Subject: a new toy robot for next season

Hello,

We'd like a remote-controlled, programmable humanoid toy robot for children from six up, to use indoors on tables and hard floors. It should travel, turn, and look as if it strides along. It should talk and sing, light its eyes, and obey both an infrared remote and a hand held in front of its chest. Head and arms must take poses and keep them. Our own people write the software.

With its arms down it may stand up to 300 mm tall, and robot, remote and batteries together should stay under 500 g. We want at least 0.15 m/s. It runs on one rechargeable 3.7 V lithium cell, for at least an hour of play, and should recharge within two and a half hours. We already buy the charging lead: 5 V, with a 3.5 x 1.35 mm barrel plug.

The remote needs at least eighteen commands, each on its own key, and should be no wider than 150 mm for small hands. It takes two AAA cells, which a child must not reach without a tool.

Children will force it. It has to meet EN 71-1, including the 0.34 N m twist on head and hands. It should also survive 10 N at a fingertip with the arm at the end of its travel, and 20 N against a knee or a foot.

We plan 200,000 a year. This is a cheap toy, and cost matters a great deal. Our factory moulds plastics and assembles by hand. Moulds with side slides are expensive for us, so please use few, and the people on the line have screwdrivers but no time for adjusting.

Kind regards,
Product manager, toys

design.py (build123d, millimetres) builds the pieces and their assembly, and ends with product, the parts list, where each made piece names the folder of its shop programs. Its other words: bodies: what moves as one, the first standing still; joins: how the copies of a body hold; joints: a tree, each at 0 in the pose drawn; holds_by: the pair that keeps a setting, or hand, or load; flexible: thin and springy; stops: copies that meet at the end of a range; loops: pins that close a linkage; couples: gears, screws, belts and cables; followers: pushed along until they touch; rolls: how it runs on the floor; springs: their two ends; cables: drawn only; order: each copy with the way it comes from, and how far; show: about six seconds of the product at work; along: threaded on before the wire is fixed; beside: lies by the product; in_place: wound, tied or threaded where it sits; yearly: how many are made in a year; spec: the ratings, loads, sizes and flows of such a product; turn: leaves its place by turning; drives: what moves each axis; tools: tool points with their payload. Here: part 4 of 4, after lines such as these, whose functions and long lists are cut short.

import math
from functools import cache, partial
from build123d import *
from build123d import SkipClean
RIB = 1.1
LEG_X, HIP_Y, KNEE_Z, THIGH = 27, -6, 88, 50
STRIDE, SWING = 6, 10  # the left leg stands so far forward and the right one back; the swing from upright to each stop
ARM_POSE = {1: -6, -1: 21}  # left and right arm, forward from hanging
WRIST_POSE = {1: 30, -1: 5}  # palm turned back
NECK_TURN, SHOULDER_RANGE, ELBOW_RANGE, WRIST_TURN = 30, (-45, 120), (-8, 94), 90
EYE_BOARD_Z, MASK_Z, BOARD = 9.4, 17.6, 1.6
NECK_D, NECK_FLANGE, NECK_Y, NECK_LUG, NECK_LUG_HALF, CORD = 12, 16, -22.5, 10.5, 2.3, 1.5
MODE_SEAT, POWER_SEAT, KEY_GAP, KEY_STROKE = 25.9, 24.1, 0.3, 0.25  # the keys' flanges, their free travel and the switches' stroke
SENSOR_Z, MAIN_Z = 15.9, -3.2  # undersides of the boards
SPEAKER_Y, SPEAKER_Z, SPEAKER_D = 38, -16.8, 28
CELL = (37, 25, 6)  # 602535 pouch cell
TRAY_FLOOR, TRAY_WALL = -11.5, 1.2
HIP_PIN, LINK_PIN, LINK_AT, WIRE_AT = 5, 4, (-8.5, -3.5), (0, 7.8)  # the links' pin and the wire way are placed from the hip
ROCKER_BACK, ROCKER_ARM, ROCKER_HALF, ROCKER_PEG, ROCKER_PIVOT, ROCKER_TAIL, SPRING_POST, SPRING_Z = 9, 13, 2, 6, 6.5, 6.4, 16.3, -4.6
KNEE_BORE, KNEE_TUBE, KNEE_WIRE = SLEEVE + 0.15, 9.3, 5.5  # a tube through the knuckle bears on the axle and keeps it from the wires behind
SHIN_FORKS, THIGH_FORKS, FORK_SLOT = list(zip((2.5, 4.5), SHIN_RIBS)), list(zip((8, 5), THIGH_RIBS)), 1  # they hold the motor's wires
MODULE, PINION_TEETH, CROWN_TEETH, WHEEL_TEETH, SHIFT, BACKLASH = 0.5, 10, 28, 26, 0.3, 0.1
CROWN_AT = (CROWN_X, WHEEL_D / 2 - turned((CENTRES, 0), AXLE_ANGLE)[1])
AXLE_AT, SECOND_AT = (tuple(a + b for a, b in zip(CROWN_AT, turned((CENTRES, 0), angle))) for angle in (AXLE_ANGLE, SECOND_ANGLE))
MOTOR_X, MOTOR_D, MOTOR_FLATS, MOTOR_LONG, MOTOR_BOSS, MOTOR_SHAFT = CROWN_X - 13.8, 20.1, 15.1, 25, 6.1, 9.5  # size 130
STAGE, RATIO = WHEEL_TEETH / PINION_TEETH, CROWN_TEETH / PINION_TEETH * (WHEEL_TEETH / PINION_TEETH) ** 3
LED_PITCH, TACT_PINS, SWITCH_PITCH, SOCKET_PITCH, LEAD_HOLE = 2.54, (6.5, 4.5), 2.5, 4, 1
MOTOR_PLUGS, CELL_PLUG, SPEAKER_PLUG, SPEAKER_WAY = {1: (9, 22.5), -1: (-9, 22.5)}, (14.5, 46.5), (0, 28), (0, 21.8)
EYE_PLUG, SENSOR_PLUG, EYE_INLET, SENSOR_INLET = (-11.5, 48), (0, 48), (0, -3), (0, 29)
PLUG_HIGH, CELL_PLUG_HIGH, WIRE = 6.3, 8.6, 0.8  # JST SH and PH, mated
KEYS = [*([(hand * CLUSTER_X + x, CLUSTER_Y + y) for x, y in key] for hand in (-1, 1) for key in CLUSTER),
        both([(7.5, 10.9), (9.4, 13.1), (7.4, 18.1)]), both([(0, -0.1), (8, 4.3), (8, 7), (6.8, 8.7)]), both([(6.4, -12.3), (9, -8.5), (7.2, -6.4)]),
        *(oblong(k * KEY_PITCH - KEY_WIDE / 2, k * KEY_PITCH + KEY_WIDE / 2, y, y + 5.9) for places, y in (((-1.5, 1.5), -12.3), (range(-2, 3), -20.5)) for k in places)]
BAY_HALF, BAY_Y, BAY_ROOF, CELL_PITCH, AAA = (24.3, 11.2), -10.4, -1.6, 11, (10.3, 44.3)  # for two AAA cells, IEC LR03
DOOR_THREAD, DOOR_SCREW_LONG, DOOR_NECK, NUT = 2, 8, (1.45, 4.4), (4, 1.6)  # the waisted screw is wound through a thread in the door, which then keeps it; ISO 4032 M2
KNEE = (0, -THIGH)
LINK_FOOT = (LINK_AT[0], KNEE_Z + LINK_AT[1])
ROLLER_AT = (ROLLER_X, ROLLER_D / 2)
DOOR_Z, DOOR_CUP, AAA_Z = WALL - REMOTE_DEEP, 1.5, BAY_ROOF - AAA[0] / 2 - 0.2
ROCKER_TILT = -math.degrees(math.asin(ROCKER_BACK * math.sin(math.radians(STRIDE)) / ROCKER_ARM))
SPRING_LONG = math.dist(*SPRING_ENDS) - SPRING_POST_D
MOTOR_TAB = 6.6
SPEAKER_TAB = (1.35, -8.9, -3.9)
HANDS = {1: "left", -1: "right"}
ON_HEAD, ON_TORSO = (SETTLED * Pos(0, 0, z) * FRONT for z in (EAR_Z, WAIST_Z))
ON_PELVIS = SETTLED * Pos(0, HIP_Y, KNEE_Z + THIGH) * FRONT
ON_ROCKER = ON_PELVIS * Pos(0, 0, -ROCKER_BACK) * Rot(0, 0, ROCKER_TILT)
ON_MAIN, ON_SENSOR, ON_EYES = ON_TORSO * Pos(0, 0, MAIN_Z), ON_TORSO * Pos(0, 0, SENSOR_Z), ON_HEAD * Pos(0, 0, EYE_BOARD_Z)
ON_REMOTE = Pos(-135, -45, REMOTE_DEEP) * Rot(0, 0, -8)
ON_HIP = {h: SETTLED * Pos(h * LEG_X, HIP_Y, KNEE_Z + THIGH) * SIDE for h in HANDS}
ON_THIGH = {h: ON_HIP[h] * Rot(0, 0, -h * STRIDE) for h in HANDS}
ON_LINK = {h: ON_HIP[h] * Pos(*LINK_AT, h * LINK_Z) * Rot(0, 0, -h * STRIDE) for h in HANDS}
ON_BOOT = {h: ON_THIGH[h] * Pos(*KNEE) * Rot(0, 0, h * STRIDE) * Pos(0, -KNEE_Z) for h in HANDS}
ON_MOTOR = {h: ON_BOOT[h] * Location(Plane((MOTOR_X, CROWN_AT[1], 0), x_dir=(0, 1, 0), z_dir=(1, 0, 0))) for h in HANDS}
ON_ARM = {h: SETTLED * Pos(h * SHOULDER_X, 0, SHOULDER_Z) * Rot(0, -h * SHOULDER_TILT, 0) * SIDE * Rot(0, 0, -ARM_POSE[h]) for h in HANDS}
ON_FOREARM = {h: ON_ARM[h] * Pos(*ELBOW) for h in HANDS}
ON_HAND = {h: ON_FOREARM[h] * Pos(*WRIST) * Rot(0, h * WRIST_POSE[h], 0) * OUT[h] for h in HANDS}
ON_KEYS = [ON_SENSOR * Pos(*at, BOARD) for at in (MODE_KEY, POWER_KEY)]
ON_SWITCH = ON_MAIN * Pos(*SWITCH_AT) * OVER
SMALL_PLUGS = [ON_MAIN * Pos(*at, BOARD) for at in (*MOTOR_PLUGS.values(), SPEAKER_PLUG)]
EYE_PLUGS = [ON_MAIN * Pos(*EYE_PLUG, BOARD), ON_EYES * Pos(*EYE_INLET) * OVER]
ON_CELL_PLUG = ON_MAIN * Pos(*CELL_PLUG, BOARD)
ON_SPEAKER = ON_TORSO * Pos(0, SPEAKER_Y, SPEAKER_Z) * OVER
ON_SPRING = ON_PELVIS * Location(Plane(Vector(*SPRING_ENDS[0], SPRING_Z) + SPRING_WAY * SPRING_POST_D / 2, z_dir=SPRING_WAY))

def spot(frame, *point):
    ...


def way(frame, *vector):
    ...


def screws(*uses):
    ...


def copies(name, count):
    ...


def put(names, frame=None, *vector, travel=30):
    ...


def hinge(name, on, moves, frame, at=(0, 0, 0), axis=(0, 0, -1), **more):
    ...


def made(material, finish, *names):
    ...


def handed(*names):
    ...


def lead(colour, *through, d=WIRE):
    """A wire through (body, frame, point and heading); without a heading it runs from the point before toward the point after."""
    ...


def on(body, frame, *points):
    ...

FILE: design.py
def motor_lead(h, s):
    """From the main board through the pelvis, the hip and the knee to one terminal."""
    hand, e = HANDS[h], s * 0.5
    rear, tab = MOTOR_X - MOTOR_LONG - 2.5, CROWN_AT[1] + s * MOTOR_TAB
    return lead("red" if s > 0 else "black", *on("body", SMALL_PLUGS[h < 0], (e, 0, PLUG_HIGH, 0, 0, 1), (e - h * 0.5, -4.5, PLUG_HIGH + 4.5, 0, -1, 0)),
                *on("body", ON_PELVIS, (h * 6.5 + e, 21, 2.8), (h * 6.5 + e, 13, 1.5 + e), (h * 12.5, WIRE_AT[1], e, h, 0, 0), (h * 18.5, WIRE_AT[1], e, h, 0, 0)),
                *on(f"{hand} thigh", ON_THIGH[h], (1.6, 7.4, -h * 3.5 + e), (5.6, 5, -h * 0.6 + e), (8.4, -3, e), (9.3, -19, e), *((x, y + RIB / 2, e, 0, -1, 0) for x, y in THIGH_FORKS)),
                *on(f"{hand} boot", ON_BOOT[h], (KNEE_WIRE - 0.6, 94, e), (KNEE_WIRE, KNEE_Z, e, 0, -1, 0), (KNEE_WIRE - 0.4, 80, e), *((x, y + RIB / 2, e, 0, -1, 0) for x, y in SHIN_FORKS[::-1])),
                *on(f"{hand} boot", ON_BOOT[h], (1.5, 45, -h * 3 + e), (-5 + e, 31, -h * (10.5 + e)), (-14, 22.3 + e, -h * 11.5),
                    (rear + 3, (22 + 2 * tab) / 3, -h * 11), (rear, tab, -h * 7.2, 0, 0, h), (rear, tab, -h, 0, 0, h)))


def eye_lead(s):
    e = s * 0.5
    return lead("red" if s < 0 else "black", *on("body", EYE_PLUGS[0], (s, 0, PLUG_HIGH, 0, 0, 1), (4.2 + e, 3, PLUG_HIGH + 4.5)), *on("body", ON_TORSO, (e - 1.8, 55, 4.5)),
                *on("head", ON_HEAD, (e - 1.2, NECK_Y, 1.5), (e - 2.4, -17.5, 2), (e - 3.9, -13, 1.5), (e - 2.4, -7, -1.5)), *on("head", EYE_PLUGS[1], (-s, 0, PLUG_HIGH, 0, 0, -1)))


def cell_lead(s):
    y, z = SPEAKER_Y + 4 + s * 0.6, TRAY_FLOOR + TRAY_WALL + 4
    return lead("red" if s < 0 else "black", *on("body", ON_TORSO, (CELL[0] / 2, y, z, 1, 0, 0), (22.3, y, z + 3.8, 0, 0, 1), (22.3, y, 7.5, 0, 0, 1), (18.5 + s / 2, 44 + s * 0.7, 11.5)),
                *on("body", ON_CELL_PLUG, (s, 0, CELL_PLUG_HIGH, 0, 0, -1)), d=1)


def speaker_lead(s):
    (x, y, z), e, turn = SPEAKER_TAB, s * 0.5, (SPEAKER_PLUG[1] - SPEAKER_WAY[1]) / 2
    return lead("yellow" if s > 0 else "white", *on("body", ON_SPEAKER, (-s * x, y - 1.8, z + 0.4, 0, -1, 0), (-s * x, y - 3.8, z + 0.4, 0, -1, 0)),
                *on("body", ON_MAIN, (s, SPEAKER_WAY[1], -6.8, 0, 0, 1), (e, SPEAKER_WAY[1], BOARD + PLUG_HIGH, 0, 0, 1)), *on("body", SMALL_PLUGS[2], (e, -turn, PLUG_HIGH + turn, 0, 1, 0), (e, 0, PLUG_HIGH, 0, 0, -1)))


def sensor_lead(x):
    """95 long, so that the torso's halves lie side by side while it is plugged in; as they close, it folds into a flat loop between the boards."""
    start, end, bend = MAIN_Z + BOARD + PLUG_HIGH, SENSOR_Z - PLUG_HIGH, 2.7
    y, low, high = (SENSOR_PLUG[1] + SENSOR_INLET[1]) / 2, start + bend, start + 3 * bend
    sweep, left, right = SENSOR_PLUG[1] - bend - y, -18, 14
    return lead("grey", *on("body", ON_TORSO, (x, SENSOR_PLUG[1], start, 0, 0, 1), (x, y + sweep, low, 0, -1, 0), (-sweep, y - x, low, -1, 0, 0),
                            (left, y - x, low, -1, 0, 0), (left - bend, y - x, low + bend, 0, 0, 1), (left, y - x, high, 1, 0, 0),
                            (right, y - x, high, 1, 0, 0), (right + bend, y - x, low + bend, 0, 0, -1), (right, y - x, low, -1, 0, 0),
                            (sweep, y - x, end - bend, -1, 0, 0), (x, y - sweep, end - bend, 0, -1, 0), (x, SENSOR_INLET[1], end, 0, 0, 1)))


BODIES, JOINS, JOINTS, STOPS, LOOPS, COUPLES, DRIVES, LEGS, ARMS, HANGING = {"body": []}, [], [], [], [], [], [], [], [], []

for h, hand in HANDS.items():
    n = 1 + (h < 0)
    piece = lambda name: f"{name} {hand}-1"
    own = lambda *names: [f"{name}-{n}" for name in names]
    wheels, tyres = ([f"{name}-{2 * n - k}" for k in (1, 0)] for name in ("Wheel", "Tyre"))
    turning_shaft, boot, thigh, arm, forearm, fist = f"Knurled shaft-{n}", ON_BOOT[h], ON_THIGH[h], ON_ARM[h], ON_FOREARM[h], ON_HAND[h]
    BODIES |= {
        f"{hand} upper arm": [piece("Upper arm outer"), piece("Upper arm inner"), *own("Shoulder peg", "Shoulder armour"), *screws(f"{hand} elbow", f"{hand} armour", f"{hand} shoulder")],
        f"{hand} forearm": [piece("Forearm outer"), piece("Forearm inner"), *own("Elbow ring", "Wrist ring"), *screws(f"{hand} forearm")],
        f"{hand} hand": [piece("Palm"), *own("Hand back"), *screws(f"{hand} hand")],
        f"{hand} thigh": [piece("Thigh outer"), piece("Thigh inner"), piece("Thigh panel"), *own("Knee cap"), *screws(f"{hand} thigh", f"{hand} knee", f"{hand} panel")],
        f"{hand} link": own("Leg link"),
        f"{hand} boot": [piece("Boot outer"), piece("Boot inner"), *own("Ankle cap", "Gearbox base", "Gearbox lid", "Motor", "Gear shaft", "Roller pin"), *screws(f"{hand} boot", f"{hand} gearbox")],
        f"{hand} wheels": [*own("Axle", "Axle gear"), *wheels, *tyres], f"{hand} third gear": own("Third gear"), f"{hand} second gear": [*own("Second gear"), turning_shaft],
        f"{hand} crown gear": own("Crown gear"), f"{hand} motor": own("Motor shaft", "Motor pinion"), f"{hand} toe roller": own("Toe roller")}
    pressed = [own("Motor pinion", "Motor shaft"), [*own("Second gear"), turning_shaft], own("Axle gear", "Axle"), own("Gear shaft", "Gearbox base"), *([wheel, *own("Axle")] for wheel in wheels), *zip(tyres, wheels)]
    cemented = [[*own("Knee cap"), piece("Thigh outer")], [*own("Ankle cap"), piece("Boot outer")], [piece("Chest accent"), "Chest plate-1"]]  # small parts that a child must not get off
    JOINS += [*([*pair, "press"] for pair in pressed), *([*pair, "glue"] for pair in cemented)]
    STOPS += [*({"joint": f"{hand} shoulder", "at": end - ARM_POSE[h], "between": [*own("Shoulder peg"), "Torso back-1"]} for end in SHOULDER_RANGE),
              *({"joint": f"{hand} wrist", "at": end - WRIST_POSE[h], "between": [piece("Palm"), piece("Forearm inner")]} for end in (-WRIST_TURN, WRIST_TURN))]
    JOINTS += [
        hinge(f"{hand} shoulder", "body", f"{hand} upper arm", arm, range=[end - ARM_POSE[h] for end in SHOULDER_RANGE], holds_by=own("Shoulder ring", "Shoulder peg")),
        hinge(f"{hand} elbow", f"{hand} upper arm", f"{hand} forearm", forearm, range=[*ELBOW_RANGE], holds_by=[*own("Elbow ring"), piece("Upper arm outer")]),
        hinge(f"{hand} wrist", f"{hand} forearm", f"{hand} hand", fist, axis=(0, h, 0), range=[end - WRIST_POSE[h] for end in (-WRIST_TURN, WRIST_TURN)], holds_by=[*own("Wrist ring"), piece("Palm")]),
        hinge(f"{hand} hip", "body", f"{hand} thigh", thigh, **({"range": [-SWING - STRIDE, SWING - STRIDE], "holds_by": "load"} if h > 0 else {})),  # the wheels set the stride, and their gears' drag keeps it
        hinge(f"{hand} knee", f"{hand} thigh", f"{hand} boot", thigh, KNEE), hinge(f"{hand} link", "body", f"{hand} link", ON_LINK[h]),
        *(hinge(f"{hand} {name}", f"{hand} boot", f"{hand} {name}", boot, at, (0, 0, 1)) for name, at in (("wheels", AXLE_AT), ("third gear", CROWN_AT), ("second gear", SECOND_AT), ("crown gear", CROWN_AT), ("toe roller", ROLLER_AT))),
        hinge(f"{hand} motor", f"{hand} boot", f"{hand} motor", ON_MOTOR[h], axis=(0, 0, 1))]
    LOOPS += [{"between": [f"{hand} link", f"{hand} boot"], "at": spot(boot, *LINK_FOOT), "axis": [1, 0, 0]},
              {"between": ["rocker", f"{hand} thigh"], "type": "slot", "at": spot(thigh, ROCKER_BACK, 0, h * (ROCKER_ARM * math.cos(math.radians(ROCKER_TILT)) - LEG_X)), "axis": [0, 1, 0], "along": way(ON_ROCKER, h * ROCKER_BACK, 0, ROCKER_ARM)}]
    train = [("third gear", "wheels", -STAGE, "Third gear", "Axle gear"), ("second gear", "third gear", -STAGE, "Second gear", "Third gear"), ("crown gear", "second gear", -STAGE, "Crown gear", "Second gear"),
             ("motor", "crown gear", -CROWN_TEETH / PINION_TEETH, "Motor pinion", "Crown gear")]
    COUPLES += [{"follows": f"{hand} {follows}", "drive": f"{hand} {drive}", "ratio": ratio, "between": own(*pair)} for follows, drive, ratio, *pair in train]
    DRIVES += [{"joint": f"{hand} wheels", "by": own("Motor", "Motor shaft"), "rated": 0.016, "peak": 0.048, "speed": round(9000 * 6 / RATIO)}]  # the peak at the driver's limit
    LEGS += [
        {"group": f"{hand} motor", "steps": [put(own("Motor", "Motor shaft")), put(own("Motor pinion"), boot, 1, 0, 0)]},
        {"group": f"{hand} second gear", "steps": [put(turning_shaft), put(own("Second gear"), boot, 0, 0, 1)]},
        {"group": f"{hand} axle", "steps": [put(own("Axle")), put(own("Axle gear"), boot, 0, 0, 1)]},
        *({"group": f"{hand} wheel {k}", "steps": [put(wheels[k]), put(tyres[k], boot, 0, 0, s, travel=10)]} for k, s in enumerate((1, -1))),
        {"group": f"{hand} gearbox", "steps": [put(own("Gearbox base")), *(put(names, boot, 0, 0, 1) for names in (
            own("Gear shaft"), own("Crown gear"), f"@{hand} motor", f"@{hand} second gear", own("Third gear"), f"@{hand} axle", own("Gearbox lid"), screws(f"{hand} gearbox"), f"@{hand} wheel 0")), put(f"@{hand} wheel 1", boot, 0, 0, -1)]},
        {"group": f"{hand} boot", "steps": [put(piece("Boot outer")), *(put(names, boot, 0, 0, -h, travel=45) for names in (
            f"@{hand} gearbox", own("Roller pin"), own("Toe roller"), own("Leg link"), piece("Boot inner"), screws(f"{hand} boot"))), put(own("Ankle cap"), boot, 0, 0, h)]}]
    # the motor's plug goes straight through the open thigh into the open pelvis, and its wires are pressed into the forks before the outer half covers them
    HANGING += [put(piece("Thigh inner"), thigh, 0, 0, h), put(own("Clip"), ON_HIP[h], 0, 1, 0, travel=6), *(put(names, thigh, 0, 0, h, travel=50) for names in (
        f"@{hand} boot", piece("Thigh outer"), screws(f"{hand} thigh"), piece("Thigh panel"), screws(f"{hand} panel"), own("Knee cap"))), put(screws(f"{hand} knee"), thigh, 0, 0, -h, travel=21)]
    ARMS += [
        {"group": f"{hand} hand", "steps": [put(own("Hand back")), put(piece("Palm"), fist, 0, 0, -1), put(screws(f"{hand} hand"), fist, 0, 0, -1), {"put": own("Wrist ring"), "in_place": "opened"}]},
        {"group": f"{hand} forearm", "steps": [put(piece("Forearm outer")), *(put(names, forearm, 0, 0, -h) for names in (f"@{hand} hand", own("Elbow ring"), piece("Forearm inner"), screws(f"{hand} forearm")))]},
        {"group": f"{hand} arm", "steps": [put(piece("Upper arm outer")), *(put(names, arm, 0, 0, -h) for names in (f"@{hand} forearm", piece("Upper arm inner"), screws(f"{hand} elbow"))), put(own("Shoulder armour"), arm, 0, 0, h),
                                           *(put(names, arm, 0, 0, -h) for names in (screws(f"{hand} armour"), own("Shoulder peg"), screws(f"{hand} shoulder"))), {"put": own("Shoulder ring"), "in_place": "opened"}]}]

BODIES |= {"head": ["Head front-1", "Head back-1", "Visor-1", "Eye mask-1", *copies("Eye diffuser", 2), "Eye board-1", "Eye plug-2", "Crest-1", *copies("Ear cap", 2), *screws("head", "eyes")], "rocker": ["Rocker-1"],
           "mode key": ["Mode key-1"], "mode button": ["Tact button-1"], "power key": ["Power key-1"], "power button": ["Tact button-2"], "switch lever": ["Switch lever-1"]}
CHEST_KEYS, CELL_CONTACTS, PILLS = dict(zip(("mode", "power"), ON_KEYS)), [*copies("Cell contact", 2), *copies("Cell spring", 2)], copies("Carbon pill", len(KEYS))
SOLDERED = {"Main board-1": ["Slide switch-1", "Charging socket-1", "Cell plug-1", *copies("Small plug", 3), "Eye plug-1", "Wide plug-1"], "Eye board-1": ["Eye plug-2"],
            "Sensor board-1": [*copies("Emitter", 2), "Receiver-1", *copies("Tact switch", 2), "Wide plug-2"], "Remote board-1": ["Remote emitter-1", *CELL_CONTACTS]}
AHEAD, BEHIND = (ON_TORSO, 0, 0, 1), (ON_TORSO, 0, 0, -1)
BLACK, YELLOW = "#1b1b1e plastic", "#fdd21c plastic"

product = {
    "name": "Remote-controlled programmable humanoid toy robot",
    "yearly": 200000,
    "pieces": {
        **made("ABS", BLACK, "Torso front", "Torso back", "Chest plate", "Mode key", "Power key", "Cell tray", "Crest", "Ear cap", "Eye mask", "Shoulder armour", "Knee cap", "Ankle cap", "Remote front", "Remote back", "Cell door",
               *handed("Palm", "Thigh outer", "Thigh inner", "Thigh panel", "Boot outer", "Boot inner")),
        **made("ABS", YELLOW, "Head front", "Head back", "Hand back", "Pelvis front", "Pelvis back", "Waist shield", "Remote panel", *handed("Chest accent", "Upper arm outer", "Upper arm inner", "Forearm outer", "Forearm inner")),
        **made("acetal (POM)", "light grey plastic", "Gearbox base", "Gearbox lid", "Wheel"),
        **made("PC", "dark smoked clear", "Visor"), **made("PS", "opal white clear", "Eye diffuser"),
        **made("acetal (POM)", "white plastic", "Motor pinion", "Crown gear", "Second gear", "Third gear", "Axle gear", "Rocker"),
        **made("acetal (POM)", BLACK, "Shoulder peg", "Leg link", "Toe roller"),
        # The gears run in grease, which isn't drawn
        **made("TPE", "black rubber", "Tyre"), **made("silicone", "white plastic", "Key mat"),
        **made("cold-heading steel C10C", "nickel", "Hip pin", "Link pin", "Gear shaft", "Knurled shaft", "Axle", "Roller pin"), **made("spring steel", "steel", "Centring spring"),
        **made("FR4", "green plastic", "Main board", "Sensor board", "Eye board", "Remote board"),
        "Screw": {"bought": "TAPPING 2.2x6.5"}, "Long screw": {"bought": "TAPPING 2.2x8"}, "Clip": {"bought": "DIN6799 4"}, "AAA cell": {"bought": "CELL AAA"},
        "Washer": {"bought": "large washer ISO7093 M3, 9 x 0.8", "material": "mild steel", "finish": "zinc steel", "grams": 0.35}, "Door nut": {"bought": "ISO4032 M2"},
        "Door screw": {"bought": "captive pan head screw M2 x 8, waisted, cross recess", "material": "steel", "finish": "nickel", "grams": 0.25,
                       "threads": [{"male": True, "d": DOOR_THREAD, "pitch": 0.4, "from": [0, 0, -DOOR_NECK[1]], "to": [0, 0, -DOOR_SCREW_LONG]}]},
        "Neck ring": {"bought": "ORING 12x1.5"}, "Shoulder ring": {"bought": "ORING 13x1.5"}, "Elbow ring": {"bought": "ORING 7x1"}, "Wrist ring": {"bought": "ORING 6x1"},
        "Motor": {"bought": "DC motor 130, 3.7 V, 9000 rpm, 1 A stall, with 100 nF suppressor", "material": "steel", "finish": "zinc steel", "grams": 16.6},
        "Motor shaft": {"bought": "DC motor 130, 3.7 V, 9000 rpm, 1 A stall, with 100 nF suppressor", "material": "steel", "finish": "steel", "grams": 0.3},
        "Speaker": {"bought": "speaker 28 mm, 8 ohm, 0.5 W", "material": "steel", "finish": "zinc steel", "grams": 5.5},
        "Lithium cell": {"bought": "lithium pouch cell 602535, 3.7 V 500 mAh, with protection board and its own thermistor cut-off", "material": "aluminium", "finish": "aluminium", "grams": 9.7},
        "Cell pad": {"bought": "foam pad 24 x 12 x 1.5, self-adhesive", "material": "foam", "finish": "dark grey foam", "grams": 0.05},
        "Tact switch": {"bought": "tactile switch 6 x 6 x 5, 50 mA, with return dome", "material": "PA6", "finish": "black plastic", "grams": 0.25},
        "Tact button": {"bought": "tactile switch 6 x 6 x 5, 50 mA, with return dome", "material": "PA6", "finish": "black plastic", "grams": 0.03},
        "Slide switch": {"bought": "slide switch SPDT 11.6 x 4, 0.2 A, with detent", "material": "steel", "finish": "nickel", "grams": 0.5},
        "Switch lever": {"bought": "slide switch SPDT 11.6 x 4, 0.2 A, with detent", "material": "PA6", "finish": "black plastic", "grams": 0.03},
        "Charging socket": {"bought": "upright DC socket 3.5 x 1.35, 5 V 1 A", "material": "PA6", "finish": "black plastic", "grams": 0.6},
        "Emitter": {"bought": "infrared LED 5 mm, 940 nm, 50 mA", "material": "epoxy", "finish": "#20242e plastic", "grams": 0.3},
        "Remote emitter": {"bought": "infrared LED 5 mm, 940 nm, 100 mA, formed leads", "material": "epoxy", "finish": "clear", "grams": 0.3},
        "Receiver": {"bought": "infrared receiver 38 kHz, 2.5 to 5.5 V", "material": "epoxy", "finish": "black plastic", "grams": 0.4},
        "Small plug": {"bought": "connector JST SH 2-way, 1 A, header and plug", "material": "PA6", "finish": "white plastic", "grams": 0.1},
        "Eye plug": {"bought": "connector JST SH 3-way, 1 A, header and plug", "material": "PA6", "finish": "white plastic", "grams": 0.1},
        "Wide plug": {"bought": "connector JST SH 7-way, 1 A, header and plug", "material": "PA6", "finish": "white plastic", "grams": 0.2},
        "Cell plug": {"bought": "connector JST PH 2-way, 2 A, header and plug", "material": "PA6", "finish": "white plastic", "grams": 0.4},
        "Carbon pill": {"bought": "conductive carbon pill 4 x 0.5 for key mats, under 100 ohm", "material": "silicone", "finish": "black rubber", "grams": 0.01},
        "Cell contact": {"bought": "AAA cell plus contact, dimpled plate with solder tail", "material": "steel", "finish": "nickel", "grams": 0.15},
        "Cell spring": {"bought": "AAA cell minus contact, conical coil spring on a plate with solder tail, wire 0.5, 7 free, 1.1 N/mm", "material": "spring steel", "finish": "nickel", "grams": 0.25, "flexible": True}},
    "bodies": BODIES,
    "joins": [*JOINS, *([part, board, "solder"] for board, parts in SOLDERED.items() for part in parts), *([pin, "Pelvis front-1", "press"] for pin in ("Hip pin-1", "Link pin-1")), ["Door nut-1", "Remote back-1", "press"],
              *([pill, "Key mat-1", "overmould"] for pill in PILLS), ["Waist shield-1", "Torso front-1", "glue"], ["Crest-1", "Head front-1", "glue"], ["Cell pad-1", "Main board-1", "glue"]],
    "joints": [*JOINTS, hinge("rocker", "body", "rocker", ON_ROCKER), hinge("neck", "body", "head", ON_HEAD, axis=(0, 1, 0), range=[-NECK_TURN, NECK_TURN], holds_by=["Neck ring-1", "Head front-1"]),
               *({"name": f"{name} {part}", "type": "slide", "on": "body", "moves": f"{name} {part}", "at": spot(frame, 0, 0, 5), "axis": way(*BEHIND), "range": [0, free + KEY_STROKE], "holds_by": "hand"}
                 for name, frame in CHEST_KEYS.items() for part, free in (("key", KEY_GAP), ("button", 0))),
               {"name": "switch", "type": "slide", "on": "body", "moves": "switch lever", "at": spot(ON_SWITCH, 0, 0, 5), "axis": way(ON_SWITCH, 1, 0, 0), "range": [0, SWITCH_PITCH], "holds_by": ["Slide switch-1", "Switch lever-1"]}],
    "stops": [*STOPS, *({"joint": "left hip", "at": end - STRIDE, "between": ["Thigh inner left-1", "Link pin-1"]} for end in (-SWING, SWING)),
              *({"joint": "neck", "at": end, "between": ["Head front-1", "Torso front-1"]} for end in (-NECK_TURN, NECK_TURN))],
    "followers": [{"joint": f"{name} button", "between": [f"Tact button-{k}", f"{name.title()} key-1"], "toward": -1} for k, name in enumerate(CHEST_KEYS, 1)],
    "loops": LOOPS,
    "couples": COUPLES,
    "drives": DRIVES,
    "tools": [{"on": f"Palm {hand}-1", "at": spot(ON_HAND[h], 0, -30, -9), "payload_kg": 0} for h, hand in HANDS.items()],  # the fingertips; the claws have no rated load
    "springs": [{"copy": "Centring spring-1", "from": ["rocker", spot(ON_SPRING, 0, 0, 0)], "to": ["body", spot(ON_SPRING, 0, 0, SPRING_LONG)]}],
    "rolls": {"along": [0, -1, 0], "wheels": [[f"{hand} {name}", f"{piece}-{number}"] for hand, n in zip(HANDS.values(), (1, 2)) for name, piece, number in (("wheels", "Tyre", 2 * n), ("toe roller", "Toe roller", n))]},
    # Supply: the cell gives 3.7 V (2 A at most) through the cell plug, a resettable fuse of 1.5 A and a P-MOSFET that the slide switch turns on; a regulator makes 3.3 V (0.25 A) for logic and sensors.
    # Charging: 5 V from the socket, 0.33 A through a diode and an MCP73831.
    # Motors: a DRV8833, which limits each to 0.8 A, also in reversing, then a resettable fuse of 0.3 A each that a stall opens, small plugs 1 and 2, and two wires through hip and knee.
    # With both at their limit, speaker and logic, the cell gives 1.9 A.
    # Speaker: PAM8302, small plug 3. Eyes: a transistor, and two wires through the neck between the three-way eye plugs. Emitters, receiver and both chest keys: seven wires between the wide plugs.
    # Stop: the slide switch cuts the driver off. The remote runs on 3 V from two AAA cells, through a resettable fuse.
    # The remote's stop key, the chest's power key, the time-out and the motors' ramp (0.3 s to full speed) act through the controllers' programs, which are not part of this design
    # Red is pin 1 of its plug. The spots of hot glue that relieve the soldered ends at motors and speaker aren't drawn
    "cables": [*(motor_lead(h, s) for h in HANDS for s in (1, -1)), *(run(s) for run in (eye_lead, cell_lead, speaker_lead) for s in (1, -1)), *(sensor_lead(x) for x in range(-3, 4))],
    "order": [
        *LEGS, *ARMS,
        {"group": "eye board", "steps": [put("Eye board-1"), put("Eye plug-2", *BEHIND)]},
        {"group": "head", "steps": [put("Head front-1"), *(put(names, *BEHIND) for names in ("Visor-1", "Eye mask-1", copies("Eye diffuser", 2), "@eye board", screws("eyes"), copies("Ear cap", 2), "Head back-1", screws("head"))),
                                    put("Crest-1", ON_HEAD, 0, 1, 0), {"put": ["Neck ring-1"], "in_place": "opened"}]},
        {"group": "sensor board", "steps": [put("Sensor board-1"), put([*copies("Emitter", 2), "Receiver-1"], *AHEAD), *(put([f"Tact switch-{k}", f"Tact button-{k}"], *AHEAD) for k in (1, 2)), put("Wide plug-2", *BEHIND)]},
        {"group": "chest", "steps": [put("Chest plate-1"), put(["Chest accent left-1", "Chest accent right-1"], *AHEAD), put("Mode key-1", *BEHIND)]},
        {"group": "torso front", "steps": [put("Torso front-1"), put("@chest", *AHEAD), put("Waist shield-1", *AHEAD), *(put(names, *BEHIND) for names in ("Power key-1", "@sensor board", screws("sensor board")))]},
        {"group": "main board", "steps": [put("Main board-1"), put(["Cell plug-1", *copies("Small plug", 3), "Eye plug-1", "Wide plug-1"], *AHEAD), put(["Slide switch-1", "Switch lever-1"], *BEHIND), put(["Charging socket-1", "Cell pad-1"], *BEHIND)]},
        {"group": "torso back", "steps": [put("Torso back-1"), *(put(names, *AHEAD) for names in ("Speaker-1", "Cell tray-1", "Lithium cell-1", "@main board", screws("main board")))]},
        {"group": "pelvis back", "steps": [put("Pelvis back-1"), *(put(names, *AHEAD) for names in ("Rocker-1", "Washer-1", screws("rocker"), "Centring spring-1"))]},
        {"group": "key mat", "steps": [put("Key mat-1"), put(PILLS, ON_REMOTE, 0, 0, -1)]},
        {"group": "remote board", "steps": [put("Remote board-1"), put("Remote emitter-1", ON_REMOTE, 0, 0, -1)]},
        {"group": "remote", "steps": [put("Remote back-1"), *(put(names, ON_REMOTE, 0, 0, 1) for names in ("Door nut-1", "@remote board")), put(CELL_CONTACTS, ON_REMOTE, 0, 0, -1),  # their tails are soldered before the mat covers them
                                      *(put(names, ON_REMOTE, 0, 0, 1) for names in ("@key mat", "Remote panel-1", "Remote front-1")), *(put(names, ON_REMOTE, 0, 0, -1) for names in (screws("remote"), copies("AAA cell", 2))),
                                      {"put": ["Cell door-1"], "turn": {"at": spot(ON_REMOTE, 0, BAY_Y - BAY_HALF[1] - 1.6, DOOR_Z), "axis": way(ON_REMOTE, 1, 0, 0), "angle": -14}, "path": [[3 * v for v in way(ON_REMOTE, 0, 1, -0.25)], [0, 0, -20]]},
                                      put("Door screw-1", ON_REMOTE, 0, 0, -1)]},  # it comes with the door, drawn back to the end of its neck
        put("Pelvis front-1"), put(["Hip pin-1", "Link pin-1"], ON_PELVIS, 1, 0, 0, travel=55),
        *HANGING,  # at full stride a driver reaches the rear knee's screw past the other leg
        put("@pelvis back", *BEHIND), put(screws("pelvis"), *BEHIND),
        put("@torso back", *BEHIND, travel=45), *(put(names, *AHEAD, travel=50) for names in ("@left arm", "@right arm", "@head", "@torso front")), put(screws("torso"), *BEHIND),
        put("@remote", ON_REMOTE, 0, 0, 1)],
    "show": [{"light": True, "move": {"mode key": KEY_GAP + KEY_STROKE}, "seconds": 0.3},
             {"move": {"mode key": 0, "left hip": -15, "roll": 30}, "seconds": 0.7},
             {"move": {"left hip": 3, "roll": 60}, "seconds": 0.7},
             {"move": {"left hip": -15, "roll": 90}, "seconds": 0.7},
             {"move": {"left hip": -6, "roll": 150}, "seconds": 0.6},
             {"move": {"neck": 25, "left shoulder": 100, "right shoulder": 70, "left elbow": 65, "right elbow": 65}, "seconds": 1.1},
             {"move": {"neck": -25, "left wrist": -70, "right wrist": 70}, "seconds": 0.7},
             {"move": {"neck": 0, "left shoulder": 0, "right shoulder": 0, "left elbow": 0, "right elbow": 0, "left wrist": 0, "right wrist": 0}, "seconds": 0.9},
             {"move": {"left hip": 0, "roll": 0}, "seconds": 1.1}],
    "beside": ["Remote back-1"],
    "spec": {"size": [None, None, 260], "grams": 422, "volts": 3.7, "run_hours": 1,
             # against the stops: the twist of EN 71-1 on head and hand, 10 N at the fingertips, and 20 N at a knee; then 20 N at a sole, backward and outward. The right side mirrors the left
             "loads": [*({"joint": joint, "newton_metres": torque} for joint, torque in (("neck", 0.34), ("left wrist", 0.34), ("left elbow", 0.67), ("left shoulder", 1), ("left hip", 1))),
                       *({"on": "Boot outer left-1", "newtons": 20, "way": push, "at": spot(ON_BOOT[1], 0, 4, 20)} for push in ([0, 1, 0], [1, 0, 0]))]},
}
